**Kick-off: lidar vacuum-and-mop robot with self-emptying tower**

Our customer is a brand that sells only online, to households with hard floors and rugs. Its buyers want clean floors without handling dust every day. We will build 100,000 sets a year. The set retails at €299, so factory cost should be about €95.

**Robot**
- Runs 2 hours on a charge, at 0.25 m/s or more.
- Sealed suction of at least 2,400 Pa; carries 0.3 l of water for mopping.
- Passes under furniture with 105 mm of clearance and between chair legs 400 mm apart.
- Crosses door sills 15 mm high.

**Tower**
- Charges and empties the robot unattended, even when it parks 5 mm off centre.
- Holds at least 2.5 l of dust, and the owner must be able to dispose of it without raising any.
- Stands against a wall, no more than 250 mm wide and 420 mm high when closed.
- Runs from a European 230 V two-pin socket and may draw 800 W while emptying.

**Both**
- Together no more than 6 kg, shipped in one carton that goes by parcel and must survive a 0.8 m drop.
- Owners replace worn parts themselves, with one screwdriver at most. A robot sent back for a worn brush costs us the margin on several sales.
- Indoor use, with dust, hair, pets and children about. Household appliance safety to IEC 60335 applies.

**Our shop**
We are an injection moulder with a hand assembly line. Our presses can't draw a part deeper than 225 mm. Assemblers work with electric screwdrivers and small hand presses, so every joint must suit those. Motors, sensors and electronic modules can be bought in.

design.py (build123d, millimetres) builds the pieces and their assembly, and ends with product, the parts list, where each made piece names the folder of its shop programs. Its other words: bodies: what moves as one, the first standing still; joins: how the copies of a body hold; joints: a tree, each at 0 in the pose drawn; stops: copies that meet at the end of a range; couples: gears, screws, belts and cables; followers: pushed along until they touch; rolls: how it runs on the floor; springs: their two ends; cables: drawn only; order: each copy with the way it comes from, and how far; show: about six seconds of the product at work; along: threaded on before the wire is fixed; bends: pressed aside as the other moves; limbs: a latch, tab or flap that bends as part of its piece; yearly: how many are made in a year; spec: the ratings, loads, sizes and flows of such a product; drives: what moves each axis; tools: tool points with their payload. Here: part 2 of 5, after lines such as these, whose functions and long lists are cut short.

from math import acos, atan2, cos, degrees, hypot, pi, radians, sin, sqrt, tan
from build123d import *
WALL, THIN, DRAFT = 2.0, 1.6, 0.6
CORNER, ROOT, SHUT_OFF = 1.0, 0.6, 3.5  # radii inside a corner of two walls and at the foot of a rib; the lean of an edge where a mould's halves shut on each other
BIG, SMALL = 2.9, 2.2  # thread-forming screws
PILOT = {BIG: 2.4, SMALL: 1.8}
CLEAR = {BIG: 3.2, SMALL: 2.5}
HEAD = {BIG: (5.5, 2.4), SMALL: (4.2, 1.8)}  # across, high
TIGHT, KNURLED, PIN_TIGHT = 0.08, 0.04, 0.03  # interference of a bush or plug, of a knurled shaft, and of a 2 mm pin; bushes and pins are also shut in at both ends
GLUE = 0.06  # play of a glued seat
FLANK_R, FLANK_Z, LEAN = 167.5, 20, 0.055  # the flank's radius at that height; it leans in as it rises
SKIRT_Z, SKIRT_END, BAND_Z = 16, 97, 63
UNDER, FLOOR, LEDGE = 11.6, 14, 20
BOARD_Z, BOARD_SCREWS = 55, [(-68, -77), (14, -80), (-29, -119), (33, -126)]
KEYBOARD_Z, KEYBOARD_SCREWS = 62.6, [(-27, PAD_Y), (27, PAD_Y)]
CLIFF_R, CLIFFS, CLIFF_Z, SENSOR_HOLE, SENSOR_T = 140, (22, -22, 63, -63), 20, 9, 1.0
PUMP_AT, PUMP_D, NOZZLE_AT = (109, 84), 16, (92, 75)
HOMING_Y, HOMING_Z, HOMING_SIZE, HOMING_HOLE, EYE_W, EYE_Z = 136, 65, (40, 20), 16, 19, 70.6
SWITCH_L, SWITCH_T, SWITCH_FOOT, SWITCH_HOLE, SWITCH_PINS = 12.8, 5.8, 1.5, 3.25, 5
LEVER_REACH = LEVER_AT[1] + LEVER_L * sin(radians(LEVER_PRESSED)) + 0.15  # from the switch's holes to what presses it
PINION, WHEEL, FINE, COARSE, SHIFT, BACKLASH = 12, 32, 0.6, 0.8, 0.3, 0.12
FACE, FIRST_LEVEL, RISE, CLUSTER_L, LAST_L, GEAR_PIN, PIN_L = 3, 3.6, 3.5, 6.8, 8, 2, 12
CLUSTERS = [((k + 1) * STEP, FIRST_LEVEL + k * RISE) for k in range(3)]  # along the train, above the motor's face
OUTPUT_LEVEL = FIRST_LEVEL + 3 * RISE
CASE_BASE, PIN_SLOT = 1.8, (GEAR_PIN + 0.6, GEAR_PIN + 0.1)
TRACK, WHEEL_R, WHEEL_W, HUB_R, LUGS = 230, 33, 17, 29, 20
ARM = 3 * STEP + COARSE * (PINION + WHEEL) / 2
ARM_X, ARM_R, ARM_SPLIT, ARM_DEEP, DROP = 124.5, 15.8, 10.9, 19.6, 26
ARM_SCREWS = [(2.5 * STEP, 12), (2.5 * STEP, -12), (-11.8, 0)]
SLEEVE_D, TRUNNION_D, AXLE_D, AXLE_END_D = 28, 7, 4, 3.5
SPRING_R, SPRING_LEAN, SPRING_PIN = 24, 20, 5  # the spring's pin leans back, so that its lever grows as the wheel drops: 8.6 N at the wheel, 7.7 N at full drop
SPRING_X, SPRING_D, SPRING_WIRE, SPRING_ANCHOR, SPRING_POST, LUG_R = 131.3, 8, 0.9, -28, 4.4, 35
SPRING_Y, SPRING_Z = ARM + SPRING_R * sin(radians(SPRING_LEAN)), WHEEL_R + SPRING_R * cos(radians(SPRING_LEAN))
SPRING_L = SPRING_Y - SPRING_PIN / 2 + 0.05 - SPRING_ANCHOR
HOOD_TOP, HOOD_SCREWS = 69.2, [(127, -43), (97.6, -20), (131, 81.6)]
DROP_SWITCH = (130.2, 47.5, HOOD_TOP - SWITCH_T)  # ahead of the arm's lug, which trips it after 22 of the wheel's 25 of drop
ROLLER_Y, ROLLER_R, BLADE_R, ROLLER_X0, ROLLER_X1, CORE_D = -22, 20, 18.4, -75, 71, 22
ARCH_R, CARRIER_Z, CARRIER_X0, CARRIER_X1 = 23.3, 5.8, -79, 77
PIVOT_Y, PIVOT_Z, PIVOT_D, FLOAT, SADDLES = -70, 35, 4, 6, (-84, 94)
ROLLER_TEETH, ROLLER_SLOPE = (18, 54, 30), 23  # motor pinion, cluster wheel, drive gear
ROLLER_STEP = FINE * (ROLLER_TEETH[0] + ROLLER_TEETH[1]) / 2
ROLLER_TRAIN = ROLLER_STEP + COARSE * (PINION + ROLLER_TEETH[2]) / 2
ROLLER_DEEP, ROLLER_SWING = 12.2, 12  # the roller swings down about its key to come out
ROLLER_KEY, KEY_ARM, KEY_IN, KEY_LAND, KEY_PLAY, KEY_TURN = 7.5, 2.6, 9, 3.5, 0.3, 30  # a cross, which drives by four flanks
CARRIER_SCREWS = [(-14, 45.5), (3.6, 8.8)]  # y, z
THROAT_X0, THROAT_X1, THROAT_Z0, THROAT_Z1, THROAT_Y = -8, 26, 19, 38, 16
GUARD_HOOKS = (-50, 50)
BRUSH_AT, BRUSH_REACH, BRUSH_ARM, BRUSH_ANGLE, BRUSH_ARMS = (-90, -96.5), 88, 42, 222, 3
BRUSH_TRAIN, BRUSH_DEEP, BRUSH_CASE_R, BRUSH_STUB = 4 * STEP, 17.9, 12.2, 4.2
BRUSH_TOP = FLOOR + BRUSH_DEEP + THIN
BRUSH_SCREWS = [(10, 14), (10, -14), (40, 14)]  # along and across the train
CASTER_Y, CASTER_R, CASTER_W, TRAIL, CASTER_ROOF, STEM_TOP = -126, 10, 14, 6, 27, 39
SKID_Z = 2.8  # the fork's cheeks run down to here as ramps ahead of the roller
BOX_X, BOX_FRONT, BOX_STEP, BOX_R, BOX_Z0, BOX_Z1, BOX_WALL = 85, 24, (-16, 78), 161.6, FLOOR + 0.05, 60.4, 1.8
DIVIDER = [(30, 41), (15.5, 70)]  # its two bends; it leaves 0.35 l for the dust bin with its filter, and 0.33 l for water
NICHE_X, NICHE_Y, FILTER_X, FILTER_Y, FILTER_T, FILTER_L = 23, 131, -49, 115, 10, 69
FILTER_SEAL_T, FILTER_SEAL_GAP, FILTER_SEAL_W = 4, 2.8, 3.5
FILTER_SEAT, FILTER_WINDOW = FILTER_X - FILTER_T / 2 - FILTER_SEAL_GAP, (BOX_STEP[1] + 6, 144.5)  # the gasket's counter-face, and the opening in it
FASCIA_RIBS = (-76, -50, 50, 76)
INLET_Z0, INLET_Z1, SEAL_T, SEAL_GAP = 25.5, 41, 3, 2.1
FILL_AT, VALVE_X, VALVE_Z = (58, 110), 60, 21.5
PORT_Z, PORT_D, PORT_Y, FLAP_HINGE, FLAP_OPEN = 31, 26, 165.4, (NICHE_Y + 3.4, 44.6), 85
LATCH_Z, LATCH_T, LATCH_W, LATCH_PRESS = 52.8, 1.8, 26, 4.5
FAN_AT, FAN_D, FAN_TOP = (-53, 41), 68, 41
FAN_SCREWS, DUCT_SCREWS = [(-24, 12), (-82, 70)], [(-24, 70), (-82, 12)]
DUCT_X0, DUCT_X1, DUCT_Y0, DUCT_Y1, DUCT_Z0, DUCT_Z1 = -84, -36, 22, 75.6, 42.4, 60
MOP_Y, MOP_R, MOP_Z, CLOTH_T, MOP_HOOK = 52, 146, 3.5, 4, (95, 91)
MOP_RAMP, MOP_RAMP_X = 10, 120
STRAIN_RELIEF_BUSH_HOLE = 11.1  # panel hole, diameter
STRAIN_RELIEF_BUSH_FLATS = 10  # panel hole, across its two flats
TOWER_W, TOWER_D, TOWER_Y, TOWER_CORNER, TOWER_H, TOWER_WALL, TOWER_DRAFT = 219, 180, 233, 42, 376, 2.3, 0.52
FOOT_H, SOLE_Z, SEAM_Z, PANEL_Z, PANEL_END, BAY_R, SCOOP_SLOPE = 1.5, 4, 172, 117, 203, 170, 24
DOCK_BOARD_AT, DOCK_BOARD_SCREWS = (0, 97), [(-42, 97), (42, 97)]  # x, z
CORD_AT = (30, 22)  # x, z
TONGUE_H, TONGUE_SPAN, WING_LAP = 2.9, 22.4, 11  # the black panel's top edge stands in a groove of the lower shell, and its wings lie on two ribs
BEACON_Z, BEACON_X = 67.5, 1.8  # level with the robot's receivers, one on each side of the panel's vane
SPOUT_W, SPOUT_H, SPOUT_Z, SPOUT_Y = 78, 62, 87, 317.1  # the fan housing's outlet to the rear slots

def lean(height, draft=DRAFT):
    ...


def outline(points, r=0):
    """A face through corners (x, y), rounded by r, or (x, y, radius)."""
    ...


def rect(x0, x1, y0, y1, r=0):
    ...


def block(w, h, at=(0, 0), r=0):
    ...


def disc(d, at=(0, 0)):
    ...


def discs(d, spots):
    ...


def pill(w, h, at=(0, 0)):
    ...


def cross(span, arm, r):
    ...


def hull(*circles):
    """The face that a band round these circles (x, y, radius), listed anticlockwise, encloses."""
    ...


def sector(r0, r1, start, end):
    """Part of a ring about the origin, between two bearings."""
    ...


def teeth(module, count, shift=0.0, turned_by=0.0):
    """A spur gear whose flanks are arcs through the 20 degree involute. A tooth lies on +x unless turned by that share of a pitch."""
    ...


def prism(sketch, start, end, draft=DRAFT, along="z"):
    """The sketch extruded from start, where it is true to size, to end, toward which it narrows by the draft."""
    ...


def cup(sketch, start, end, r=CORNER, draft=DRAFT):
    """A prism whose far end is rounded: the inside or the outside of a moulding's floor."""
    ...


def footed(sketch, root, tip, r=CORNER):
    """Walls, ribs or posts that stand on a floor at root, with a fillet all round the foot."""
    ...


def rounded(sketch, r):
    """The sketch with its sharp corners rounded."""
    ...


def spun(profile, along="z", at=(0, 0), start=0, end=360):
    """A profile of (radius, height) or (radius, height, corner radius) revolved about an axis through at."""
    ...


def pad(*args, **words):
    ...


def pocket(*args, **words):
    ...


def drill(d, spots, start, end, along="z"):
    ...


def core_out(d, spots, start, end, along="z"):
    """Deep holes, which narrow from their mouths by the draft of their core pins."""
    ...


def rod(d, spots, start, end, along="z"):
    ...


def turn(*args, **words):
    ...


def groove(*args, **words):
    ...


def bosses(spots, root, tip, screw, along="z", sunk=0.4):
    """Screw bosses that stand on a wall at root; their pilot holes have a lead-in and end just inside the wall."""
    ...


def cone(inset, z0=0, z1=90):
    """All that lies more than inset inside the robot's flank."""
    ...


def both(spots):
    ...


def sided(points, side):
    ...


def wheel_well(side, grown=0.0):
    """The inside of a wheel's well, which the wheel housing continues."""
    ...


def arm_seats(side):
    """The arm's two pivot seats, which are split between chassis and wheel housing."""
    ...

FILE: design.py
def make_output_gear():
    with BuildPart() as gear:
        pad(teeth(COARSE, WHEEL, -SHIFT, 0.5), 0, 4.2, 0)
        pocket(disc(19) - disc(8.4), 4.2, 2.2, 0)
        drill(AXLE_D - KNURLED, [(0, 0)], 0, 4.2)
    return gear.part


def pin_foot(level, deep):
    """Where a cluster gear's pin begins, in a case of that depth."""
    return min(level - 2.4, deep + 0.6 - PIN_L)


def lower_pin_seats(deep):
    """Bosses from a gear case's back up to each cluster gear; the pins are pressed into them."""
    for u, level in CLUSTERS:
        foot = pin_foot(level, deep)
        pad(disc(4.9, (u, 0)), CASE_BASE, level - 0.15)
        drill(GEAR_PIN - PIN_TIGHT, [(u, 0)], level, foot)
        if foot > 3:
            core_out(2.4, [(u, 0)], 0, foot - 1.2)


def upper_pin_seats(deep, tops):
    """Bosses from a gear cover down to each cluster gear; they steady the pins' ends.

    The last pin, which bears most, locates the cover in a round hole. The others stand in slots along the train, which take up the mouldings' shrinkage.
    """
    for (u, level), top in zip(CLUSTERS, tops):
        end = pin_foot(level, deep) + PIN_L + 0.05
        pad(disc(4.9, (u, 0)), deep, top)
        pocket(disc(GEAR_PIN + 0.05, (u, 0)) if u == CLUSTERS[-1][0] else pill(*PIN_SLOT, (u, 0)), top, end, 0)
        if end < deep - 1:
            core_out(2.4, [(u, 0)], deep + THIN, end + 1.2)


def motor_seat(boss, pitch, screw):
    drill(boss + 0.1, [(0, 0)], 0, CASE_BASE)
    drill(screw + 0.2, [(0, pitch / 2), (0, -pitch / 2)], 0, CASE_BASE)


# ======== drive wheels

def gear_case(side):
    """The suspension arm. Its x runs from the motor to the axle, its z outward from the motor's face."""
    with BuildPart() as case:
        pad(hull((0, 0, ARM_R), (ARM, 0, ARM_R)), 0, ARM_SPLIT)
        add(cup(hull((0, 0, ARM_R - 1.8), (ARM, 0, ARM_R - 1.8)), ARM_SPLIT, CASE_BASE), mode=Mode.SUBTRACT)
        pad(disc(SLEEVE_D) - disc(24.7), 0, -3, 0)
        motor_seat(6.2, 17, 2.5)
        lower_pin_seats(ARM_DEEP)
        bosses(ARM_SCREWS, CASE_BASE, ARM_SPLIT, SMALL)
        # the axle's boss, with a bush at each end
        turn([(0, -5), (5.8, -5), (6, 0), (6, CASE_BASE), (5.8, OUTPUT_LEVEL - 0.3), (0, OUTPUT_LEVEL - 0.3)], at=(ARM, 0))
        groove([(0, -5), (4.3, -5), (4 - TIGHT / 2, -3.9), (4 - TIGHT / 2, -1), (2.8, -1), (2.6, OUTPUT_LEVEL - 4.3), (4 - TIGHT / 2, OUTPUT_LEVEL - 4.3),
                (4 - TIGHT / 2, OUTPUT_LEVEL - 1.4), (4.3, OUTPUT_LEVEL - 0.3), (0, OUTPUT_LEVEL - 0.3)], at=(ARM, 0))
        # lug for the spring and the drop switch; its finger stands upright at full drop
        face = ARM - DROP_SWITCH[1] - LEVER_REACH
        finger = [(6, 24.4, 2), (face, 28.4, 0), (face, LUG_R, 1), (face - 3.5, LUG_R, 1)]
        c, s = cos(radians(DROP)), sin(radians(DROP))
        lug = [(5, 13.2, 0), *[(u * c - v * s, u * s + v * c, r) for u, v, r in finger], (-11.5, 9, 0), (-5, 13.2, 0)]
        pad(outline([(u, side * v, r) for u, v, r in lug]), 2.6, 0, 0)
        pad(disc(SPRING_PIN + 0.1, (ARM - SPRING_Y, side * (SPRING_Z - WHEEL_R))), 2.6, 11.5)
    return case.part


def make_left_gear_case():
    return gear_case(-1)


def make_right_gear_case():
    return gear_case(1)


def make_gear_cover():
    top, step = ARM_DEEP + THIN, 10.5
    with BuildPart() as cover:
        pad(hull((0, 0, ARM_R), (ARM, 0, ARM_R)), ARM_SPLIT, ARM_SPLIT + THIN)
        pad(hull((0, 0, ARM_R), (ARM, 0, ARM_R)) & rect(step, 90, -20, 20), ARM_SPLIT, top)
        add(cup(hull((0, 0, ARM_R - 1.8), (ARM, 0, ARM_R - 1.8)) & rect(step + THIN, 90, -20, 20), ARM_SPLIT, ARM_DEEP, THIN / 2), mode=Mode.SUBTRACT)
        upper_pin_seats(ARM_DEEP, [ARM_SPLIT, CLUSTERS[1][1] + CLUSTER_L + 0.15, CLUSTERS[2][1] + LAST_L + 0.15])
        pad(discs(5.4, ARM_SCREWS[:2]), ARM_DEEP, ARM_SPLIT)
        core_out(CLEAR[SMALL] + 0.1, ARM_SCREWS, ARM_SPLIT, top)
        turn([(0, ARM_SPLIT + THIN), (5.3, ARM_SPLIT + THIN), (5.2, 14.6), (TRUNNION_D / 2, 14.6), (TRUNNION_D / 2, 17.2), (TRUNNION_D / 2 - 0.4, 17.6), (0, 17.6)])
        pocket(disc(4), ARM_SPLIT, 16)
    return cover.part


AXLE_HEAD, AXLE_STEP, AXLE_TIP = OUTPUT_LEVEL + 4.2, -5.2, -16
AXLE_SHANK = [(0, AXLE_TIP), (AXLE_END_D / 2 - 0.4, AXLE_TIP), (AXLE_END_D / 2, AXLE_TIP + 0.6), (AXLE_END_D / 2, AXLE_STEP - 0.5), (AXLE_D / 2, AXLE_STEP), (AXLE_D / 2, AXLE_HEAD)]


def make_wheel_axle():
    """Cold-headed; knurled under the head for the gear, and for the hub on a thinner end, whose knurl passes through gear and bushes."""
    with BuildPart() as axle:
        turn([*AXLE_SHANK, (3.1, AXLE_HEAD), (3.1, AXLE_HEAD + 1.1, 0.3), (0, AXLE_HEAD + 1.1)])
    return axle.part


def make_wheel_hub():
    """A ribbed cup whose open side faces the gear case and overhangs the axle's boss."""
    half = WHEEL_W / 2
    with BuildPart() as hub:
        turn([(0, -half), (HUB_R - 0.2, -half), (HUB_R, half), (HUB_R - 1.8, half), (HUB_R - 2, -half + 1.8, CORNER), (4.2, -half + 1.8, CORNER), (4, 4.2), (0, 4.2)])
        with Locations([Rot(0, 0, 60 * k) for k in range(6)]):
            add(footed(rect(3.6, HUB_R - 1.2, -0.65, 0.65), -half + 1.8, 2, ROOT))
        groove([(0, 4.2), (2.15, 4.2), (AXLE_END_D / 2 - KNURLED / 2, 3.6), (AXLE_END_D / 2 - KNURLED / 2, -half + 1.6), (0, -half + 1.6)])
    return hub.part


def make_tyre():
    half, pitch = WHEEL_W / 2, 360 / LUGS
    with BuildPart() as tyre:
        turn([(HUB_R - 0.2, -half), (WHEEL_R - 2, -half), (WHEEL_R - 1.8, 0), (WHEEL_R - 2, half), (HUB_R, half)])
        for way in (1, -1):  # two staggered rows of lugs
            first = -pitch * 0.3 + (way < 0) * pitch / 2
            pad([sector(WHEEL_R - 2.6, WHEEL_R, first + k * pitch, first + (k + 0.6) * pitch) for k in range(LUGS)], 0, way * (half - 0.5))
    return tyre.part


def hood_openings(side):
    """The slot through which the spring is hooked on from above, and the bay of the drop switch, its leads and the lug. The deck closes both."""
    x, y, seat = DROP_SWITCH
    end, foot, pins = SWITCH_L / 2 + 0.1, y - SWITCH_FOOT - 0.1, y - SWITCH_PINS - 0.5
    slot = rect(side * (SPRING_X - SPRING_D / 2 - 1.1), side * (SPRING_X + SPRING_D / 2 + 1.1), -35, 71)
    bay = [(121, pins), (x, pins), (x, foot), (x + end, foot), (x + end, 72), (x - end, 72), (x - end, foot), (x - 5.7, foot), (x - 5.7, pins + 2.2), (121, pins + 2.2)]
    return [prism(slot, HOOD_TOP, SPRING_Z - 0.5, SHUT_OFF)[0] + prism(outline(sided(bay, side)), HOOD_TOP, seat)]


def wheel_housing(side):
    roof, (x, y, seat) = HOOD_TOP - 1.8, DROP_SWITCH
    with BuildPart() as housing:
        add(cup(wheel_well(side, WALL - 0.1), WHEEL_R, HOOD_TOP, WALL))
        pad([hull((side * a, b, 3.8), (side * (a + da), b + db, 3.8)) for (a, b), (da, db) in zip(HOOD_SCREWS, ((0, 4.5), (4.5, 0), (0, -4.5)))], WHEEL_R, WHEEL_R + WALL, 0)
        add(cup(wheel_well(side, 0.15), WHEEL_R, roof), mode=Mode.SUBTRACT)
        add(arm_seats(side), mode=Mode.SUBTRACT)
        drill(CLEAR[BIG], sided(HOOD_SCREWS, side), WHEEL_R, WHEEL_R + WALL)
        pad(block(1.8, 9, (side * 141, 4)), roof, WHEEL_R + ARM_R - 0.05)  # the arm's upper stop
        # floors under the drop switch and under the spring's post, which reaches the deck and so keeps the hook
        pad(rect(side * 123.5, side * (x + 8.2), y - 7.2, y + 5), roof, seat - 1.8)
        pad(rect(side * (SPRING_X - 6.4), side * (SPRING_X + 6.4), -36, SPRING_ANCHOR), roof, SPRING_Z - 3.3)
        add(hood_openings(side), mode=Mode.SUBTRACT)
        pad(disc(SPRING_POST, (side * SPRING_X, SPRING_ANCHOR - SPRING_POST / 2 - 0.2)), SPRING_Z - 0.5, HOOD_TOP)
        pad(block(2, 1.2, (side * SPRING_X, SPRING_ANCHOR - 0.55)), SPRING_Z - 3, SPRING_Z + 4, 0)
    return housing.part


def make_left_wheel_housing():
    return wheel_housing(1)


def make_right_wheel_housing():
    return wheel_housing(-1)


def make_suspension_spring():
    with BuildPart() as spring:
        pad(disc(SPRING_D) - disc(SPRING_D - 2 * SPRING_WIRE), 0, SPRING_L, 0)
    return spring.part


# ======== caster

def make_caster_fork():
    top = 2 * CASTER_R + 3.5
    with BuildPart() as fork:
        turn([(17.4, 12.5), (19.2, 12.5), (19, top, 3), (4.2, top, CORNER), (4, CASTER_ROOF), (0, CASTER_ROOF), (0, top - WALL), (17.2, top - WALL, 1.2)])
        cheek = outline([(-16.2, top - 1), (-16.2, 12.8), (-1, SKID_Z, 2), (TRAIL + 4.4, CASTER_R - 4, 3), (TRAIL + 6.5, top - 1)])
        for s in (1, -1):
            add(prism(cheek, -12, 12, 0, "x")[0] & footed(block(2.6, 50, (s * (CASTER_W / 2 + 1.5), 0)), top - WALL, 0)[0] & prism(disc(38), 0, top, 0)[0])
        drill(3 - KNURLED, [(TRAIL, CASTER_R)], -11, 11, "x")
        drill(4 - KNURLED, [(0, 0)], top - WALL, CASTER_ROOF)
    return fork.part


def make_caster_roller():
    half = CASTER_W / 2
    with BuildPart() as roller:
        turn([(1.56, 0), (1.64, -half), (CASTER_R - 1.2, -half, 1), (CASTER_R, -1.5), (CASTER_R, 1.5), (CASTER_R - 1.2, half, 1), (1.64, half)])
        for s in (1, -1):
            groove([(3.3, s * half), (CASTER_R - 3.4, s * half), (CASTER_R - 3.5, s), (3.5, s)])
    return roller.part


STEM_SEAT, STEM_GROOVE = 2 * CASTER_R + 1.5, STEM_TOP - 2.8


def make_caster_stem():
    seat = STEM_SEAT
    with BuildPart() as stem:
        turn([(0, seat - 1.2), (3.1, seat - 1.2, 0.3), (3.1, seat), (2, seat), (2, STEM_GROOVE), (1.6, STEM_GROOVE), (1.6, STEM_GROOVE + 0.65), (2, STEM_GROOVE + 0.65), (2, STEM_TOP - 0.5), (1.6, STEM_TOP), (0, STEM_TOP)])
    return stem.part


CASTER_PIN_END = CASTER_W / 2 + 2.8


def make_caster_pin():
    """Cold-headed, and knurled where it lies in the cheek under its head."""
    end = CASTER_PIN_END
    with BuildPart() as pin:
        turn([(0, -end), (1.2, -end), (1.5, 0.4 - end), (1.5, end), (2.3, end), (2.3, end + 0.9, 0.3), (0, end + 0.9)])
    return pin.part


# ======== roller

def arch(r, foot):
    """The carrier's section: round over the roller, with skirts that flare down to foot."""
    return hull((ROLLER_Y, ROLLER_R, r), (ROLLER_Y, ROLLER_R - 60, r + 60 * tan(radians(1)))) & rect(-90, 90, foot, 90)


def throat(grown=0.0):
    return rect(THROAT_X0 - grown, THROAT_X1 + grown, THROAT_Z0 - grown, THROAT_Z1 + grown, 2 + grown)


ARM_UNDERSIDE = [(PIVOT_Y - 3.9, PIVOT_Z - 3.5), (ROLLER_Y - 24.9, 19), (ROLLER_Y - 24.1, CARRIER_Z)]  # of the carrier's pivot arm
ROLLER_MOTOR_AT, ROLLER_PIN_AT = ((ROLLER_Y - u * cos(radians(ROLLER_SLOPE)), ROLLER_R + u * sin(radians(ROLLER_SLOPE))) for u in (ROLLER_TRAIN, ROLLER_TRAIN - ROLLER_STEP))


def make_roller_carrier():
    def span(x0, x1):
        return prism(rect(x0, x1, -90, 90), CARRIER_Z, 60)[0]

    with BuildPart() as carrier:
        add(prism(arch(ARCH_R, CARRIER_Z), -90, 90, 0, "x")[0] & (span(CARRIER_X0, 90) & prism(rect(-90, CARRIER_X1, -90, 90), 0, 60, 0)[0]))
        pad(throat(1.8), ROLLER_Y, THROAT_Y, 0.3 + DRAFT / 2, "y")
        # lugs for the guard's hooks, and bosses for the gear case
        pad([block(12, 2 * ARCH_R + 2, (x, ROLLER_Y)) for x in GUARD_HOOKS], CARRIER_Z, 13)
        for y, z in CARRIER_SCREWS:
            post = hull((y, z, 3), (y - 1, z - 9, 4.2)) & rect(-90, 90, CARRIER_Z, 90)
            add(prism(post, CARRIER_X1, CARRIER_X1 - 12, 0, "x")[0] & span(CARRIER_X1 - 10.6, 90))
        add(prism(arch(ARCH_R - 1.8, CARRIER_Z - 1), -90, 90, 0, "x")[0] & span(CARRIER_X0 + WALL, CARRIER_X1 - 1.7), mode=Mode.SUBTRACT)
        pocket(throat(), THROAT_Y, ROLLER_Y, along="y")
        core_out(PILOT[BIG], CARRIER_SCREWS, CARRIER_X1, CARRIER_X1 - 8.6, "x")
        drill(5.4, [ROLLER_PIN_AT], CARRIER_X1, CARRIER_X1 - 3, "x")
        for x0, x1, half in ((CARRIER_X0 - 1, CARRIER_X0 + 4, 6.1), (CARRIER_X1 - 4, CARRIER_X1 + 1, 8.2)):  # slots for the end cap and the drive's boss
            pocket(hull((ROLLER_Y, ROLLER_R, half), (ROLLER_Y, 0, half + 0.25)), x0, x1, 0, "x")
        # pivot arm
        arm = outline([(ROLLER_Y - 20, CARRIER_Z), (ROLLER_Y - 12, PIVOT_Z + 3.5), (PIVOT_Y - 3.7, PIVOT_Z + 3.5, 2), *ARM_UNDERSIDE])
        add(prism(arm, -90, 0, 0, "x")[0] & span(CARRIER_X0, CARRIER_X0 + 3))
        add(prism(arch(ARCH_R - 1.8, CARRIER_Z - 1), -90, 90, 0, "x")[0] & span(CARRIER_X0 + WALL, 0), mode=Mode.SUBTRACT)
        rod(6, [(PIVOT_Y, PIVOT_Z)], CARRIER_X0 + 1.5, SADDLES[0] + 1.3, "x")
        rod(PIVOT_D, [(PIVOT_Y, PIVOT_Z)], CARRIER_X0, SADDLES[0] - 2.5, "x")
    return carrier.part


ROLLER_DRIVE = Plane((CARRIER_X1, *ROLLER_MOTOR_AT), (0, cos(radians(ROLLER_SLOPE)), -sin(radians(ROLLER_SLOPE))), (1, 0, 0))
ROLLER_CASE_SCREWS = [(4, 13.8), (4, -13.8)]


def on_roller_drive(y, z):
    """A point of the robot's side view, in the roller gear case's own x and y."""
    local = ROLLER_DRIVE.to_local_coords(Vector(CARRIER_X1, y, z))
    return local.X, local.Y


def roller_case(inset=0.0):
    return hull((0, 0, 16.6 - inset), (ROLLER_STEP, 0, 19.3 - inset), (ROLLER_TRAIN, 0, 15 - inset), (ROLLER_STEP, 0, 19.3 - inset))


def make_roller_gear_case():
    ears = [on_roller_drive(*at) for at in CARRIER_SCREWS]
    with BuildPart() as case:
        pad(roller_case(), 0, ROLLER_DEEP, 0.8)
        pad([hull((*at, 3.4), (ROLLER_TRAIN, 0, 9)) for at in ears], 0, CASE_BASE)
        add(cup(roller_case(1.8), ROLLER_DEEP, CASE_BASE), mode=Mode.SUBTRACT)
        motor_seat(10, 16, 2.5)
        drill(CLEAR[BIG], ears, 0, CASE_BASE)
        bosses(ROLLER_CASE_SCREWS, CASE_BASE, ROLLER_DEEP, SMALL)
        pad(disc(5.2, (ROLLER_STEP, 0)), 0, -4.6)  # the pin's seat, which also clocks the case in the carrier
        drill(GEAR_PIN - PIN_TIGHT, [(ROLLER_STEP, 0)], CASE_BASE, -3.4)
        pad(disc(15.6, (ROLLER_TRAIN, 0)), 0, -5.4)
        groove([(0, CASE_BASE), (6.3, CASE_BASE), (6 - TIGHT / 2, -2), (6 - TIGHT / 2, -5.4), (0, -5.4)], at=(ROLLER_TRAIN, 0))
    return case.part


def make_roller_gear_cover():
    top, pivot = ROLLER_DEEP + 1.8, on_roller_drive(PIVOT_Y, PIVOT_Z)
    with BuildPart() as cover:
        pad(roller_case(0.2), ROLLER_DEEP, top, 0)
        drill(CLEAR[SMALL], ROLLER_CASE_SCREWS, ROLLER_DEEP, top)
        rod(5, [(ROLLER_STEP, 0)], top, top + 1.9)
        rod(4.4, [(ROLLER_STEP, 0)], ROLLER_DEEP, ROLLER_DEEP - 0.7)  # the cluster gear's thrust face
        drill(GEAR_PIN + 0.05, [(ROLLER_STEP, 0)], ROLLER_DEEP - 0.7, top + 0.7)
        drill(8, [(0, 0)], ROLLER_DEEP, ROLLER_DEEP + 0.6)  # room for the motor shaft's end play, and for the pinion's gate
        pad(disc(2.6, (ROLLER_TRAIN + 3, 0)), ROLLER_DEEP, 6.75)  # keeps the drive gear's key in the roller
        rod(6, [pivot], top, SADDLES[1] - 1.3 - CARRIER_X1)
        pad(disc(PIVOT_D, pivot), top, SADDLES[1] + 2.5 - CARRIER_X1)
    return cover.part


def make_roller_pinion():
    with BuildPart() as pinion:
        pad(teeth(FINE, ROLLER_TEETH[0]), 0, 4.6, 0)
        drill(2.3 - KNURLED, [(0, 0)], 0, 4.6)
    return pinion.part


def make_roller_cluster_gear():
    with BuildPart() as gear:
        pad(teeth(COARSE, PINION, SHIFT), 0, 5.4, 0)
        pad(teeth(FINE, ROLLER_TEETH[1], 0, 0.5), 5.4, 9.4, 0)
        pocket(disc(27) - disc(7.6), 9.4, 7.4, 0)
        drill(GEAR_PIN + 0.1, [(0, 0)], 0, 9.4)
    return gear.part


KEY_TIP = -9.6 - KEY_IN


def make_roller_drive_gear():
    """Its hollow journal runs in a bush, and its cross drives the roller."""
    with BuildPart() as gear:
        pad(teeth(COARSE, ROLLER_TEETH[2], -SHIFT, 0.5), 0, 4.5, 0)
        pad(disc(7.94), 0, -7.8, 0.1)
        pad(cross(ROLLER_KEY, KEY_ARM, 0.7), -7.8, KEY_TIP)
        pocket(disc(18) - disc(8), 4.5, 2.2, 0)
        pocket(disc(4), 4.5, -5.8)
    return gear.part


CORE_L = ROLLER_X1 - ROLLER_X0 - 1.5


def core_body(grown=0.0):
    """The core's outside, from its open end at z = 0 to its driven end."""
    return spun([(0, 0), (CORE_D / 2 + grown, 0), (CORE_D / 2 + grown - lean(CORE_L, 0.52), CORE_L), (0, CORE_L)])


def make_roller_core():
    with BuildPart() as core:
        add(core_body())
        groove([(0, 0), (CORE_D / 2 - WALL, 0), (CORE_D / 2 - WALL - lean(CORE_L - 1.8, 0.52), CORE_L - 1.8), (6.4, CORE_L - 1.8), (5.6, CORE_L - KEY_IN - 2.8), (0, CORE_L - KEY_IN - 2.8)])
        pocket(Rot(0, 0, KEY_TURN) * cross(ROLLER_KEY + 2 * KEY_PLAY, KEY_ARM + 2 * KEY_PLAY + 0.1, 0.7), CORE_L, CORE_L - KEY_IN - 1)
        flare = KEY_IN - KEY_LAND  # the socket bears on the key's land and opens toward its mouth
        wider = KEY_PLAY - 0.1 + lean(flare + 0.4, ROLLER_SWING)
        pocket(Rot(0, 0, KEY_TURN) * cross(ROLLER_KEY + 2 * wider, KEY_ARM + 2 * wider, 0.7 + wider), CORE_L, CORE_L - flare - 0.4, ROLLER_SWING)
    return core.part


def make_roller_blades():
    """Three rubber blades and their collar, moulded over the core."""
    with BuildPart() as blades:
        pad(disc(CORE_D + 4), 0, 3, 0)
        fin = prism(rect(7, BLADE_R, -1.8, 1.8), 0, CORE_L - 2, 0.52)[0]
        add([Rot(0, 0, 120 * k) * fin for k in range(3)])
        add(core_body(), mode=Mode.SUBTRACT)
    return blades.part


def make_roller_bristles():
    """Three rows of tufts, each set in a V between two blades; they reach past the floor, and bend on it."""
    middle, twist = CORE_L / 2, 64
    with BuildPart() as rows:
        for k in range(3):
            section = Pos(0, 0, middle) * Rot(0, 0, 60 + 120 * k + twist / 2) * rect(6, ROLLER_R + 0.5, -0.7, 0.7)
            add([Solid.extrude_linear_with_rotation(section, (0, 0, middle), (0, 0, way * (middle - 5)), -way * twist) for way in (1, -1)])
        add(core_body(), mode=Mode.SUBTRACT)
    return rows.part


def make_roller_plug():
    bore = CORE_D / 2 - WALL + TIGHT / 2
    with BuildPart() as plug:
        turn([(0, -8.4), (1.6, -8.4), (1.96, -7.9), (1.98, -1.5), (CORE_D / 2, -1.5), (CORE_D / 2, 0), (bore, 0), (bore - lean(7, 0.52), 7), (bore - 1.7, 7), (bore - 1.9, 0.4), (0, 0.4)])
    return plug.part


def make_roller_end_cap():
    """It slides up into the carrier's end wall, and the guard keeps it there."""
    with BuildPart() as cap:
        pad(hull((0, 0, 6), (0, -8, 6.08)) & rect(-9, 9, CARRIER_Z - ROLLER_R, 9), 2.2, -0.9, 0)
        pad(hull((0, 0, 8.5), (0, -8, 8.5)) & rect(-9, 9, CARRIER_Z - ROLLER_R, 9), -0.9, -2.5, 0)
        pad(disc(11.6), -2.5, -6)
        drill(8 - TIGHT, [(0, 0)], 2.2, -1.8)
        pocket(disc(7.4), -1.8, -4.7, 1)
    return cap.part


GUARD_EDGE, GUARD_CATCH, GUARD_OPEN = ARCH_R + 1.1, 12.9, 15.5


def guard_hook_width(x):
    return prism(block(10.6, 90, (x, ROLLER_Y)), CARRIER_Z - THIN, 17, SHUT_OFF)[0]


def guard_windows():
    """A window under each hook, through which the mould forms the barb's 45 degree ramp: a pull takes the guard off."""
    under, out = CARRIER_Z - THIN, GUARD_EDGE
    blade = [(out - 2, under), (out + 0.1, under), (out, GUARD_CATCH), (out - 0.9, GUARD_CATCH + 0.9), (out - 1.4, GUARD_CATCH + 0.9)]
    return [prism(outline([(ROLLER_Y + s * y, z) for y, z in blade]), x - 6, x + 6, 0, "x")[0] & guard_hook_width(x) for x in GUARD_HOOKS for s in (1, -1)]


GUARD_FRONT, GUARD_RAMP, GUARD_TIP = ROLLER_Y - GUARD_EDGE - 1.3, 7.5, 9.1


def guard_ramp(section, draft=DRAFT):
    """A section, from the guard's front edge, across the width of its ramp."""
    return prism(outline([(GUARD_FRONT + y, z) for y, z in section]), -90, 90, 0, "x")[0] & prism(rect(CARRIER_X0 - 2.4, CARRIER_X1 - 3.6, -90, 0), 12, 0, -draft)[0]


def make_roller_guard():
    under, out = CARRIER_Z - THIN, GUARD_EDGE
    with BuildPart() as guard:
        pad(rect(CARRIER_X0 - 4.7, CARRIER_X1 - 0.4, ROLLER_Y - out - 1.3, ROLLER_Y + out + 1.3, 2), CARRIER_Z, under, 1)
        pocket(rect(ROLLER_X0 - 0.6, ROLLER_X1 + 0.6, ROLLER_Y - GUARD_OPEN, ROLLER_Y + GUARD_OPEN, 2), CARRIER_Z, under, 0)
        add(guard_ramp([(0.45, under), (0.45, CARRIER_Z), (2.2 - GUARD_RAMP, GUARD_TIP + 0.5), (-GUARD_RAMP, GUARD_TIP + 0.5), (-GUARD_RAMP, GUARD_TIP), (0, under)]))  # a sill lifts the carrier by it
        # ribs on both sides of the carrier's end wall; the outer one keeps the end cap in
        pad([rect(CARRIER_X0 - 4.1, CARRIER_X0 - 2.6, ROLLER_Y - 9, ROLLER_Y + 9), *[block(1.2, 9, (CARRIER_X0 + WALL + 0.75, ROLLER_Y + s * 16)) for s in (1, -1)]], CARRIER_Z, CARRIER_Z + 3, 0)
        for s in (1, -1):
            hook = outline([(ROLLER_Y + s * y, z) for y, z in ((out - 0.65, CARRIER_Z), (out + 1.25, CARRIER_Z), (out + 1.1, 16), (out + 0.1, 16), (out - 0.65, GUARD_CATCH + 1.1))])
            for x in GUARD_HOOKS:
                add(prism(hook, x - 6, x + 6, 0, "x")[0] & guard_hook_width(x))
        add(guard_windows(), mode=Mode.SUBTRACT)
    return guard.part


SCRAPER = [(0, 0), (7, 0), (7, -1), (1.3, -1), (2.4, -4), (1.4, -4)]  # from the lower rear edge of the guard's opening
SCRAPER_L = ROLLER_X1 - ROLLER_X0 + 1


def make_scraper():
    """A rubber lip behind the roller, which stops what the bristles throw back."""
    with BuildPart() as scraper:
        pad(outline(SCRAPER), 0, SCRAPER_L, 0, "x")
    return scraper.part


SEAL_END = BOX_FRONT + 0.7


def make_inlet_seal():
    """A sleeve on the carrier's throat. Its thin lip slides on the bin box as the carrier floats."""
    grip, neck = 1.8 - lean(THROAT_Y - ROLLER_Y) - 0.3, SEAL_END - 3.5
    with BuildPart() as seal:
        pad(throat(grip + 1.2), THROAT_Y - 4.5, THROAT_Y + 1.2, 0, "y")
        pad(throat(1), THROAT_Y + 1.2, neck, 0, "y")
        pad(throat(1), neck, SEAL_END, -45, "y")
        pocket(throat(grip), THROAT_Y - 4.5, THROAT_Y, 0, "y")
        pocket(throat(), THROAT_Y, neck, 0, "y")
        pocket(throat(), neck, SEAL_END, -45, "y")
    return seal.part


# ======== side brush

def make_brush_gear_case():
    """Its z runs down from the motor's face."""
    with BuildPart() as case:
        pad(hull((0, 0, BRUSH_CASE_R + 0.2), (BRUSH_TRAIN, 0, BRUSH_CASE_R + 0.2)), BRUSH_DEEP, 0)
        pad(discs(5.4, BRUSH_SCREWS), BRUSH_DEEP, 0)
        pocket(hull((0, 0, BRUSH_CASE_R - 1.3), (BRUSH_TRAIN, 0, BRUSH_CASE_R - 1.3)), BRUSH_DEEP, CASE_BASE)
        core_out(PILOT[SMALL], BRUSH_SCREWS, BRUSH_DEEP, 10.5)
        motor_seat(6, 17, 2)
        lower_pin_seats(BRUSH_DEEP)
        pad(disc(5.6, (BRUSH_TRAIN, 0)), CASE_BASE, OUTPUT_LEVEL - 0.15)
        drill(2.7, [(BRUSH_TRAIN, 0)], OUTPUT_LEVEL, OUTPUT_LEVEL - 3.6)  # with room for the journal's gate
        core_out(2.8, [(BRUSH_TRAIN, 0), *BRUSH_SCREWS], 0, 9.3)
    return case.part

def make_brush_gear_cover():
    with BuildPart() as cover:
        pad([hull((0, 0, BRUSH_CASE_R + 0.2), (BRUSH_TRAIN, 0, BRUSH_CASE_R + 0.2)), *discs(5.4, BRUSH_SCREWS)], BRUSH_DEEP, BRUSH_DEEP + THIN, 0)
        drill(CLEAR[SMALL], BRUSH_SCREWS, BRUSH_DEEP, BRUSH_DEEP + THIN)
        upper_pin_seats(BRUSH_DEEP, [level + CLUSTER_L + 0.15 for _, level in CLUSTERS])
        pad(disc(13.4, (BRUSH_TRAIN, 0)), BRUSH_DEEP + THIN, BRUSH_DEEP + 5.4)
        groove([(0, BRUSH_DEEP), (5.3, BRUSH_DEEP), (5 - TIGHT / 2, BRUSH_DEEP + 2.4), (5 - TIGHT / 2, BRUSH_DEEP + 5.4), (0, BRUSH_DEEP + 5.4)], at=(BRUSH_TRAIN, 0))
    return cover.part


BRUSH_SHOULDER, BRUSH_END, BRUSH_SEAT, BRUSH_RIM = 10, 6.8, 5.5, 9  # heights of the stub that carries the brush, of its screw's seat and of the hub's rim


def make_brush_output_gear():
    shoulder, end = (BRUSH_TOP - OUTPUT_LEVEL - z for z in (BRUSH_SHOULDER, BRUSH_END))
    with BuildPart() as gear:
        pad(teeth(FINE, WHEEL, -SHIFT, 0.5), 0, FACE, 0)
        rod(2.6, [(0, 0)], 0, -3)
        pad(disc(5.95), FACE, shoulder, 0.1)
        pad(block(BRUSH_STUB, BRUSH_STUB, r=0.4), shoulder, end)
        core_out(PILOT[SMALL], [(0, 0)], end, 1.5)
    return gear.part


def arm_slope(r):
    """The height of the middle of a brush arm and of its tuft."""
    return 7.4 - (r - 12) * 0.125


def make_brush_tuft():
    """It bends at the floor and fans out."""
    root, knee = BRUSH_ARM - 5, 65
    with BuildPart() as tuft:
        side = outline([(root, arm_slope(root) - 0.6), (knee, arm_slope(knee) - 0.6), (BRUSH_REACH + 1, 0), (BRUSH_REACH + 1, 1.2), (knee, arm_slope(knee) + 0.6), (root, arm_slope(root) + 0.6)])
        plan = outline([(root, -1.3), (BRUSH_ARM + 2, -1.3), (knee, -3.2), (BRUSH_REACH - 0.5, -8.5), (BRUSH_REACH - 0.5, 8.5), (knee, 3.2), (BRUSH_ARM + 2, 1.3), (root, 1.3)])
        add(prism(side, -10, 10, 0, "y")[0] & prism(plan, -1, 10, 0)[0])
    return tuft.part


def make_side_brush():
    """Its hub is a dish that rides over edges, and the screw's head is sunk in it."""
    low = BRUSH_SEAT - HEAD[SMALL][1] - 0.3
    with BuildPart() as brush:
        turn([(0, BRUSH_SEAT), (2.4, BRUSH_SEAT), (2.5, low), (4.4, low), (13.4, 6.6), (13.2, BRUSH_RIM, 0.8), (11.2, BRUSH_RIM), (11.1, 7.4), (4.5, low + 1.7), (4.3, BRUSH_SHOULDER), (0, BRUSH_SHOULDER)])
        side = outline([(12, arm_slope(12) - 1.45), (BRUSH_ARM, arm_slope(BRUSH_ARM) - 1.45), (BRUSH_ARM, arm_slope(BRUSH_ARM) + 1.45), (12, arm_slope(12) + 1.45)])
        with PolarLocations(0, BRUSH_ARMS):
            pad(side, -2.2, 2.2, 0, "y")
            add(make_brush_tuft(), mode=Mode.SUBTRACT)
        pocket(Rot(0, 0, -BRUSH_ANGLE) * block(BRUSH_STUB + 0.1, BRUSH_STUB + 0.1, r=0.3), BRUSH_SHOULDER, BRUSH_END)
        drill(CLEAR[SMALL], [(0, 0)], 0, BRUSH_END)
    return brush.part


# ======== bin and tank box

def box_plan(inset=0.0):
    i, (step_x, step_y) = inset, BOX_STEP
    corners = [(BOX_X - i, BOX_FRONT + i, max(4 - i, 0.5)), (BOX_X - i, 200, 0), (NICHE_X + i, 200, 0), (NICHE_X + i, NICHE_Y - i, 1 + i), (-NICHE_X - i, NICHE_Y - i, 1 + i), (-NICHE_X - i, 200, 0),
               (-BOX_X + i, 200, 0), (-BOX_X + i, step_y + i, max(2.4 - i / 2, 0.5)), (step_x + i, step_y + i, 2 + i), (step_x + i, BOX_FRONT + i, max(2.4 - i / 2, 0.5))]
    return outline(corners) & disc(2 * (BOX_R - i))


def box_outside():
    return rounded(box_plan(), 3)


def tank_side(inset=0.0):
    """All that lies more than inset beyond the dust bin's face of the divider."""
    (x0, y0), (x1, y1) = ((x + inset, y + 0.22 * inset) for x, y in DIVIDER)
    return outline([(x0, 0), (200, 0), (200, 220), (x1, 220), (x1, y1), (x0, y0)])


def box_rooms(inset=0.0):
    """The dust bin and the water tank, in plan."""
    rooms = [box_plan(BOX_WALL + inset) - tank_side(-inset), box_plan(BOX_WALL + inset) & tank_side(BOX_WALL + inset)]
    return [rounded(room, max(1.6 - inset, 0.5)) for room in rooms]


def box_ports():
    """Dirt inlet, air outlet, water outlet and emptying port: each one's sketch, and the y of its wall's front."""
    return [(rect(THROAT_X0, THROAT_X1, INLET_Z0, INLET_Z1, 2), BOX_FRONT), (rect(DUCT_X0 + 3.5, FILTER_X - 10.5, DUCT_Z0 + 2.4, DUCT_Z1 - 2.4, 2), BOX_STEP[1]),
            (disc(6 + GLUE, (VALVE_X, VALVE_Z)), BOX_FRONT), (block(26, 22, (0, PORT_Z - 1), 3), NICHE_Y - WALL)]


def make_bin_box():
    with BuildPart() as box:
        add(cup(box_outside(), BOX_Z1, BOX_Z0, 1.2))  # more would take the land from the spout's weld
        add(cup(box_rooms(), BOX_Z1, BOX_Z0 + BOX_WALL, BOX_WALL / 2), mode=Mode.SUBTRACT)
        front, back = FILTER_WINDOW
        for x in (FILTER_SEAT - 1, FILTER_X + FILTER_T / 2 + 1):  # the filter's guides; its gasket lies on the first pair, on the sill between them, and on the lid's lintel
            pad([rect(x - 1, x + 1, BOX_STEP[1] + 1.2, front), rect(x - 1, x + 1, back, sqrt((BOX_R - 1.2) ** 2 - (abs(x) + 0.5) ** 2))], BOX_Z0 + BOX_WALL, BOX_Z1 - 3.2)
        pad(rect(FILTER_SEAT - 2, FILTER_SEAT, front - 1, back + 1.5), BOX_Z0 + BOX_WALL, BOX_Z0 + BOX_WALL + FILTER_SEAL_W)
        for sketch, y in box_ports():
            pocket(sketch, y - 0.5, y + 2.6, 0, "y")
    return box.part


def make_bin_lid():
    with BuildPart() as lid:
        pad([box_outside() - tank_side(0.4), block(24, 6, (5, BOX_FRONT), 2)], BOX_Z1, BOX_Z1 + BOX_WALL, 0)  # with a tab to lift it by
        pad(box_rooms(SEAL_GAP)[0] - box_rooms(SEAL_GAP + 1.3)[0] - block(FILTER_T + 0.6, 400, (FILTER_X, 0)), BOX_Z1, BOX_Z1 - SEAL_T, 0)
        foot = BOX_Z1 - SEAL_T - FILTER_SEAL_W
        lintel = outline([(FILTER_SEAT - 1.6, BOX_Z1), (FILTER_SEAT - 1.5, foot - 2), (FILTER_SEAT - 0.9, foot - 2), (FILTER_SEAT - 0.2, foot), (FILTER_SEAT - 0.1, BOX_Z1)])
        add(prism(lintel, *FILTER_WINDOW, 0, "y")[0] & prism(rect(-BOX_X, 0, *FILTER_WINDOW), BOX_Z1, foot - 2)[0])
    return lid.part


def make_bin_seal():
    """A foam frame round the lid's rib, which seals the lid and holds it in; its bar presses on the filter."""
    outside = box_rooms(SEAL_GAP - SEAL_T + 0.1)[0]
    with BuildPart() as seal:
        pad(outside - (box_rooms(SEAL_GAP)[0] - block(4, 400, (FILTER_X, 0))), 0, SEAL_T, 0)
    return seal.part


def make_filter_gasket():
    """A foam frame on the filter's clean face."""
    w, h = FILTER_L - 1.5, BOX_Z1 - SEAL_T - BOX_Z0 - BOX_WALL
    with BuildPart() as gasket:
        pad(rect(0, w, 0, h, 0.5) - block(w - 2 * FILTER_SEAL_W, h - 2 * FILTER_SEAL_W, (w / 2, h / 2), 1), 0, FILTER_SEAL_T, 0)
    return gasket.part


def make_tank_lid():
    with BuildPart() as lid:
        pad(box_outside() & tank_side(0.6), BOX_Z1, BOX_Z1 + BOX_WALL, 0)
        pad(box_rooms(0.15)[1] - box_rooms(1.4)[1], BOX_Z1, BOX_Z1 - 2.8, 0)
        pad(disc(24, FILL_AT), BOX_Z1, BOX_Z1 - 1.8, 0)
        drill(20.4, [FILL_AT], BOX_Z1 + BOX_WALL, BOX_Z1)
        drill(14, [FILL_AT], BOX_Z1, BOX_Z1 - 1.8)
    return lid.part


def make_tank_pickup():
    """Built about the check valve, with y downward. It is pushed over the valve's end, and draws from just above the tank's floor."""
    foot = VALVE_Z - BOX_Z0 - BOX_WALL - 0.7
    with BuildPart() as pickup:
        pad(rect(-4.4, 4.4, -4.4, foot, 1), 3, 9.4, 0)
        drill(5.8, [(0, 0)], 3, 6)
        pocket(rect(-2, 2, -2, foot + 1), 6, 7.9, 0)
    return pickup.part


def make_fill_plug():
    with BuildPart() as plug:
        turn([(0.6, 1.6), (10, 1.6), (10, 0), (7.35, 0), (7.35, -1.9), (7.8, -2.3), (6.4, -4.6), (5.2, -4.6), (5.2, 0), (0.6, 0)])  # the pinhole lets air in
    return plug.part


def niche_face(z):
    """The box's drafted wall round the emptying port."""
    return NICHE_Y - lean(BOX_Z1 - z)


def latch_width():
    return prism(rect(-LATCH_W / 2, LATCH_W / 2, 0, 90), 175, NICHE_Y, along="y")[0]


def make_box_fascia():
    low, high, roof, (hinge_y, hinge_z) = BOX_Z0 + 0.4, BOX_Z1 + BOX_WALL, 50, FLAP_HINGE
    with BuildPart() as fascia:
        add((cone(0) - cone(WALL - 0.4)) & prism(rect(-BOX_X, BOX_X, low, high), 135, 175, DRAFT, "y")[0])
        for x in FASCIA_RIBS:  # they are welded to the box
            root = sqrt(FLANK_R ** 2 - x ** 2)
            add((prism(rect(x - 0.7, x + 0.7, low + 2, BOX_Z1 - 2), root, root - 10, along="y")[0] & cone(1)) - prism(disc(2 * BOX_R), BOX_Z1, BOX_Z0))
        # spout round the emptying flap, with a flat seat for the tower's mouth that runs out at both sides
        add(prism(rect(-30, 30, low + 0.1, roof - 0.1), PORT_Y, PORT_Y - 1.7, 0, "y")[0] & cone(0.6))
        add(prism(rect(-20, 20, low, roof, 2), PORT_Y, NICHE_Y - 1, along="y")[0] & cone(0.3))
        pocket(rect(-18, 18, low + 1.9, roof - 1.9, 1), NICHE_Y - 1, PORT_Y - WALL, along="y")
        pocket(outline([(100, 0), (niche_face(0), 0), (niche_face(70), 70), (100, 70)]), -22, 22, 0, "x")
        pocket(block(64, 36, (0, PORT_Z)), PORT_Y, 175, -DRAFT, "y")
        drill(PORT_D, [(0, PORT_Z)], PORT_Y - 3, PORT_Y + 1, "y")
        pocket(hull((hinge_y, hinge_z, 1.35), (hinge_y - 6, hinge_z, 1.45)), -21, 21, 0, "x")
        # latch: a finger presses the tongue down on the spout's roof and pulls at its ridge; two horns carry the barbs behind the shell's band
        half, top = LATCH_W / 2, LATCH_Z + LATCH_T
        pocket(rect(-half - 0.8, half + 0.8, roof + 0.2, 70), 175, 160, 0, "y")
        tongue = outline([(NICHE_Y + 0.3, roof - 1), (164.6, roof - 0.7), (164.6, roof + 0.2), (NICHE_Y + 2.5, roof + 0.5), (NICHE_Y + 2.5, LATCH_Z - 0.2, 0.8), (164.6, LATCH_Z + 0.15), (164.6, top + 0.15),
                          (162.2, top + 0.15), (162, top + 1.3), (160.8, top + 1.3), (160.6, top + 0.15), (NICHE_Y + 0.3, top - 0.2, 2)])
        horn = outline([(149, top - 0.5), (164.6, top - 0.5), (164.6, BAND_Z - 0.3), (162.55, BAND_Z - 0.3), (162, BAND_Z + 1.2), (161.2, BAND_Z + 1.2), (156.5, BAND_Z - 1.2)])
        horns = prism(horn, -half - 1, half + 1, 0, "x")[0] - prism(rect(2.2 - half, half - 2.2, 0, 90), 145, 170, along="y")[0]
        add((prism(tongue, -half - 1, half + 1, 0, "x")[0] + horns) & latch_width())
    return fascia.part


def make_emptying_flap():
    """Built about its hinge; it lies on the box's wall, and the tower's suction swings it out."""
    back = niche_face(PORT_Z) - FLAP_HINGE[0] + 0.15
    with BuildPart() as flap:
        pad(outline([(-17.3, -27, 2), (17.3, -27, 2), (17.3, -4), (13, -4), (13, -1.5), (-17.3, -1.5)]), back, back + 1.5, 0, "y")
        pad(outline([(back, -3.2), (back + 1.5, -3.2), (1.2, 0), (-1.2, 0)]), -17.3, 13, 0, "x")
        rod(2.4, [(0, 0)], -19.6, 19.6, "x")
    return flap.part


FLAP_WIRE, FLAP_COIL, FLAP_LEG, FLAP_TURNS, FLAP_PITCH, FLAP_LEGS = 0.35, 1.55, 10, 7, 0.4, (92, 10)  # the legs' headings from +y


def flap_spring_legs():
    """Where each leg leaves the coil and where it ends, about the flap's hinge."""
    wound = FLAP_PITCH * (FLAP_TURNS + (180 - sum(FLAP_LEGS)) / 360)
    legs = []
    for x, heading, way in ((0, 180 - FLAP_LEGS[0], -1), (wound, FLAP_LEGS[1], 1)):
        a = radians(heading)
        root = Vector(x, -FLAP_COIL * sin(a), FLAP_COIL * cos(a))
        legs.append((root, root + Vector(0, cos(a), sin(a)) * way * FLAP_LEG))
    return legs


def make_flap_spring():
    legs, r = flap_spring_legs(), FLAP_WIRE / 2
    with BuildPart() as spring:
        pad(disc(2 * (FLAP_COIL + r) + 0.02) - disc(2 * (FLAP_COIL - r) - 0.02), -r - 0.01, legs[1][0].X + r + 0.01, 0, "x")
        add([Solid.make_cylinder(r, FLAP_LEG, Plane(root, z_dir=tip - root)) for root, tip in legs])
    return spring.part


def make_inlet_flap():
    """Built about its root, with y downward. Only the strip above the root is glued; the fan's draught bends the rest open."""
    half = (THROAT_X1 - THROAT_X0 + 3) / 2
    with BuildPart() as flap:
        pad(rect(-half, half, -6, INLET_Z1 - INLET_Z0 + 2.5, 2), 0, 0.5, 0)
    return flap.part


# ======== suction duct and mop

def duct_bore():
    bore = prism(rect(DUCT_X0 + WALL, DUCT_X1 - WALL, DUCT_Z0 + 1.7, DUCT_Z1 - 1.7, 1.6), DUCT_Y1, DUCT_Y0 + WALL, along="y")[0]
    return [bore.fillet(CORNER, bore.faces().sort_by(Axis.Y)[0].edges())]


def make_fan_duct():
    with BuildPart() as duct:
        pad(outline([(DUCT_X0, DUCT_Y0, 2), (DUCT_X1, DUCT_Y0, 2), (DUCT_X1, DUCT_Y1), (DUCT_X0, DUCT_Y1)]), DUCT_Z0, DUCT_Z1)
        pad([hull((*DUCT_SCREWS[0], 4), (DUCT_X1 - 4, DUCT_SCREWS[0][1] - 4, 8)), hull((*DUCT_SCREWS[1], 4), (DUCT_X0 + 10, DUCT_Y0 + 4, 8))], DUCT_Z0, DUCT_Z0 + 1.7, 0)
        add(duct_bore(), mode=Mode.SUBTRACT)
        drill(28, [FAN_AT], DUCT_Z0, DUCT_Z0 + 3)
        drill(CLEAR[BIG], DUCT_SCREWS, DUCT_Z0, DUCT_Z0 + 1.7)
    return duct.part


def make_fan_gasket():
    with BuildPart() as gasket:
        pad(disc(35) - disc(28), 0, 2, 0)
    return gasket.part


def make_duct_gasket():
    with BuildPart() as gasket:
        w, h = DUCT_X1 - DUCT_X0, DUCT_Z1 - DUCT_Z0
        pad(block(w, h, r=2) - block(w - 6, h - 6, r=1.5), 0, 3.5, 0)
    return gasket.part


def mop_plan(inset=0.0):
    return disc(2 * (MOP_R - inset)) & rect(-MOP_R + 12 + inset, MOP_R - 12 - inset, MOP_Y + inset, 200)


def mop_hook_width():
    return prism(block(300, 10.9, (0, MOP_HOOK[1])), MOP_Z, 20, SHUT_OFF)[0]


def mop_windows():
    """A window under each hook, through which the mould forms the barb's 45 degree ramp: a pull takes the plate off."""
    x, y = MOP_HOOK
    blade = [(x + 1.6, MOP_Z), (x + 4.1, MOP_Z), (x + 3.4, FLOOR + 0.85), (x + 2.6, FLOOR + 0.85), (x + 1.7, FLOOR - 0.05)]
    return [prism(outline(sided(blade, s)), y - 6, y + 6, 0, "y")[0] & mop_hook_width() for s in (1, -1)]


def mop_ramp(section, draft=DRAFT):
    """A section, from the plate's front edge, across the width of its ramp."""
    return prism(outline([(MOP_Y + 1 + y, z) for y, z in section]), -130, 130, 0, "x")[0] & prism(rect(-MOP_RAMP_X, MOP_RAMP_X, 0, 90), 12, 0, -draft)[0]


def make_mop_plate():
    top, (x, y) = MOP_Z + 2.4, MOP_HOOK
    with BuildPart() as plate:
        pad(mop_plan(1), MOP_Z, top, 0)
        pad(mop_plan(4) - mop_plan(5.5), top, UNDER)
        add(mop_ramp([(0.5, MOP_Z), (0.5, top), (0, top), (2.6 - MOP_RAMP, UNDER - 0.2), (-MOP_RAMP, UNDER - 0.2), (-MOP_RAMP, UNDER - 0.7), (0, MOP_Z)]))
        pad([rect(-128, 128, NOZZLE_AT[1] + s * 3.6 - 0.7, NOZZLE_AT[1] + s * 3.6 + 0.7) & disc(2 * MOP_R - 9) for s in (1, -1)], top, top + 3, 0)  # trough under the nozzle
        drill(1.2, [(k * 35, NOZZLE_AT[1]) for k in range(-3, 4)], MOP_Z, top)  # so fine that a pump pulse floods the whole trough
        for s in (1, -1):
            hook = outline(sided([(x + 0.4, top), (x + 2.35, top), (x + 2.35, FLOOR + 1.1), (x + 1.5, FLOOR + 3.4), (x + 0.6, FLOOR + 3.4)], s))
            add(prism(hook, y - 6, y + 6, 0, "y")[0] & mop_hook_width())
        add(mop_windows(), mode=Mode.SUBTRACT)
    return plate.part


def make_mop_cloth():
    with BuildPart() as cloth:
        pad(mop_plan(), 0, CLOTH_T, 0)
    return cloth.part


# ======== circuit boards

MAIN_BOARD = [(-74, -71), (74, -71), (74, -112), (56, -136), (-56, -136), (-74, -112)]
PLUGS = {  # the main board's sockets: x and y of the mouth, and the bearing that it faces
    "battery": (74, -94.2, 90), "left wheel": (74, -79.5, 90), "left cliff": (74, -106.5, 90), "right wheel": (-74, -90, -90), "right cliff": (-74, -104, -90),
    "fan": (-57, -71, 180), "lidar": (-45.6, -71, 180), "speaker": (-21, -71, 180), "roller": (23, -71, 180), "rear": (43.4, -71, 180), "bin": (55.3, -71, 180), "pump": (63, -71, 180),
    "wall": (-50, -136, 0), "right front cliff": (-40, -136, 0), "right bump": (-63.2, -126.4, -53), "brush": (-31, -136, 0),
    "front": (40.5, -136, 0), "left bump": (63.2, -126.4, 53), "left front cliff": (50.5, -136, 0), "buttons": (22, -116, 0),
}
DOCK_PLUGS = {"supply": (34, -23, 0), "contacts": (23.2, -23, 0), "lamp": (22, 23, 180), "bag": (32, 23, 180), "mains": (-32, -17), "to supply": (-14, -17), "motor": (-32, 16)}  # in the board's own x and y
CONTACT_PADS = both([(HOMING_HOLE, 7)])  # on the homing board
KEYBOARD_SIZE, SENSOR_SIZE, DOCK_BOARD_SIZE = (62, 18), (24, 11), (92, 46)


def board(sketch, thickness, d, holes):
    with BuildPart() as laminate:
        pad(sketch, 0, thickness, 0)
        drill(d, holes, 0, thickness)
    return laminate.part


def make_main_board():
    return board(outline(MAIN_BOARD), 1.6, 3.2, BOARD_SCREWS)


def make_button_board():
    return board(block(*KEYBOARD_SIZE), 1.6, 2.4, [(x, 0) for x, _ in KEYBOARD_SCREWS])


def make_sensor_board():
    return board(block(*SENSOR_SIZE), SENSOR_T, 2.4, both([(SENSOR_HOLE, 0)]))


def make_homing_board():
    return board(block(*HOMING_SIZE), SENSOR_T, 2.4, both([(HOMING_HOLE, 0)]))


def make_dock_board():
    """A tongue carries the beacons down to the height of the robot's receivers."""
    x, y, tip = DOCK_BOARD_SIZE[0] / 2, DOCK_BOARD_SIZE[1] / 2, BEACON_Z - DOCK_BOARD_AT[1] - 5.5
    shape = outline([(-x, y), (-x, -y), (-8, -y), (-6, -y - 2), (-6, tip), (13, tip), (13, -y - 2), (15, -y), (x, -y), (x, y)])
    return board(shape, 1.6, 3.2, [(u, 0) for u, _ in DOCK_BOARD_SCREWS])


# ======== tower

def tower_plan(inset=0.0):
    return block(TOWER_W - 2 * inset, TOWER_D - 2 * inset, (0, TOWER_Y), TOWER_CORNER - inset)


def taper(z):
    """How far the tower's skin at z lies inside its plan at the seam."""
    return (SEAM_Z - z) * tan(radians(TOWER_DRAFT))


def scoop(grown=0.0):
    """The robot's bay in the tower's front, with the cone that blends it into the face above."""
    r, rise = BAY_R + 0.2, tan(radians(SCOOP_SLOPE))
    return spun([(0, -5), (r + lean(PANEL_Z + 5) + grown / 20, -5), (r + grown / 20, PANEL_Z + grown), (120, PANEL_Z + grown + (r - 120) * rise), (0, PANEL_Z + grown + (r - 120) * rise)], start=120, end=240)


def lower_room():
    return prism(tower_plan(TOWER_WALL), SEAM_Z, FOOT_H, TOWER_DRAFT)[0]


def panel_notch():
    return prism(rect(-150, 150, 100, PANEL_END + 0.6), -5, PANEL_Z, along="z")[0]


def tower_vents(y0=TOWER_Y + 80, y1=TOWER_Y + 95):
    slots = [pill(3, 26, (7 * k, z)) for k in (-7, *range(-5, 6), 7) for z in (SPOUT_Z - 15, SPOUT_Z + 15)]  # the outer ones air the boards
    return prism([*slots, disc(STRAIN_RELIEF_BUSH_HOLE, CORD_AT) & block(14, STRAIN_RELIEF_BUSH_FLATS, CORD_AT)], y0, y1, 0, "y")


WING_X = TOWER_W / 2 - taper(PANEL_Z) - TOWER_WALL


def beside_wing(sketch, side):
    """A sketch at the black panel's top, drawn down to the sole with the slopes of that side's wall and of the wing's end."""
    high = PANEL_Z - SOLE_Z - 0.3
    return Solid.extrude(Pos(0, 0, PANEL_Z) * sketch, (-side * lean(high, TOWER_DRAFT), lean(high), -high))


def behind_rib_edges():
    """All that lies behind the hidden front edges of the wings' ribs. They lean, since the mould's halves shut on each other between them."""
    front = PANEL_END - WING_LAP
    return prism(outline([(front + lean(PANEL_Z, SHUT_OFF), 0), (TOWER_Y, 0), (TOWER_Y, PANEL_Z), (front, PANEL_Z)]), -120, 120, 0, "x")[0]
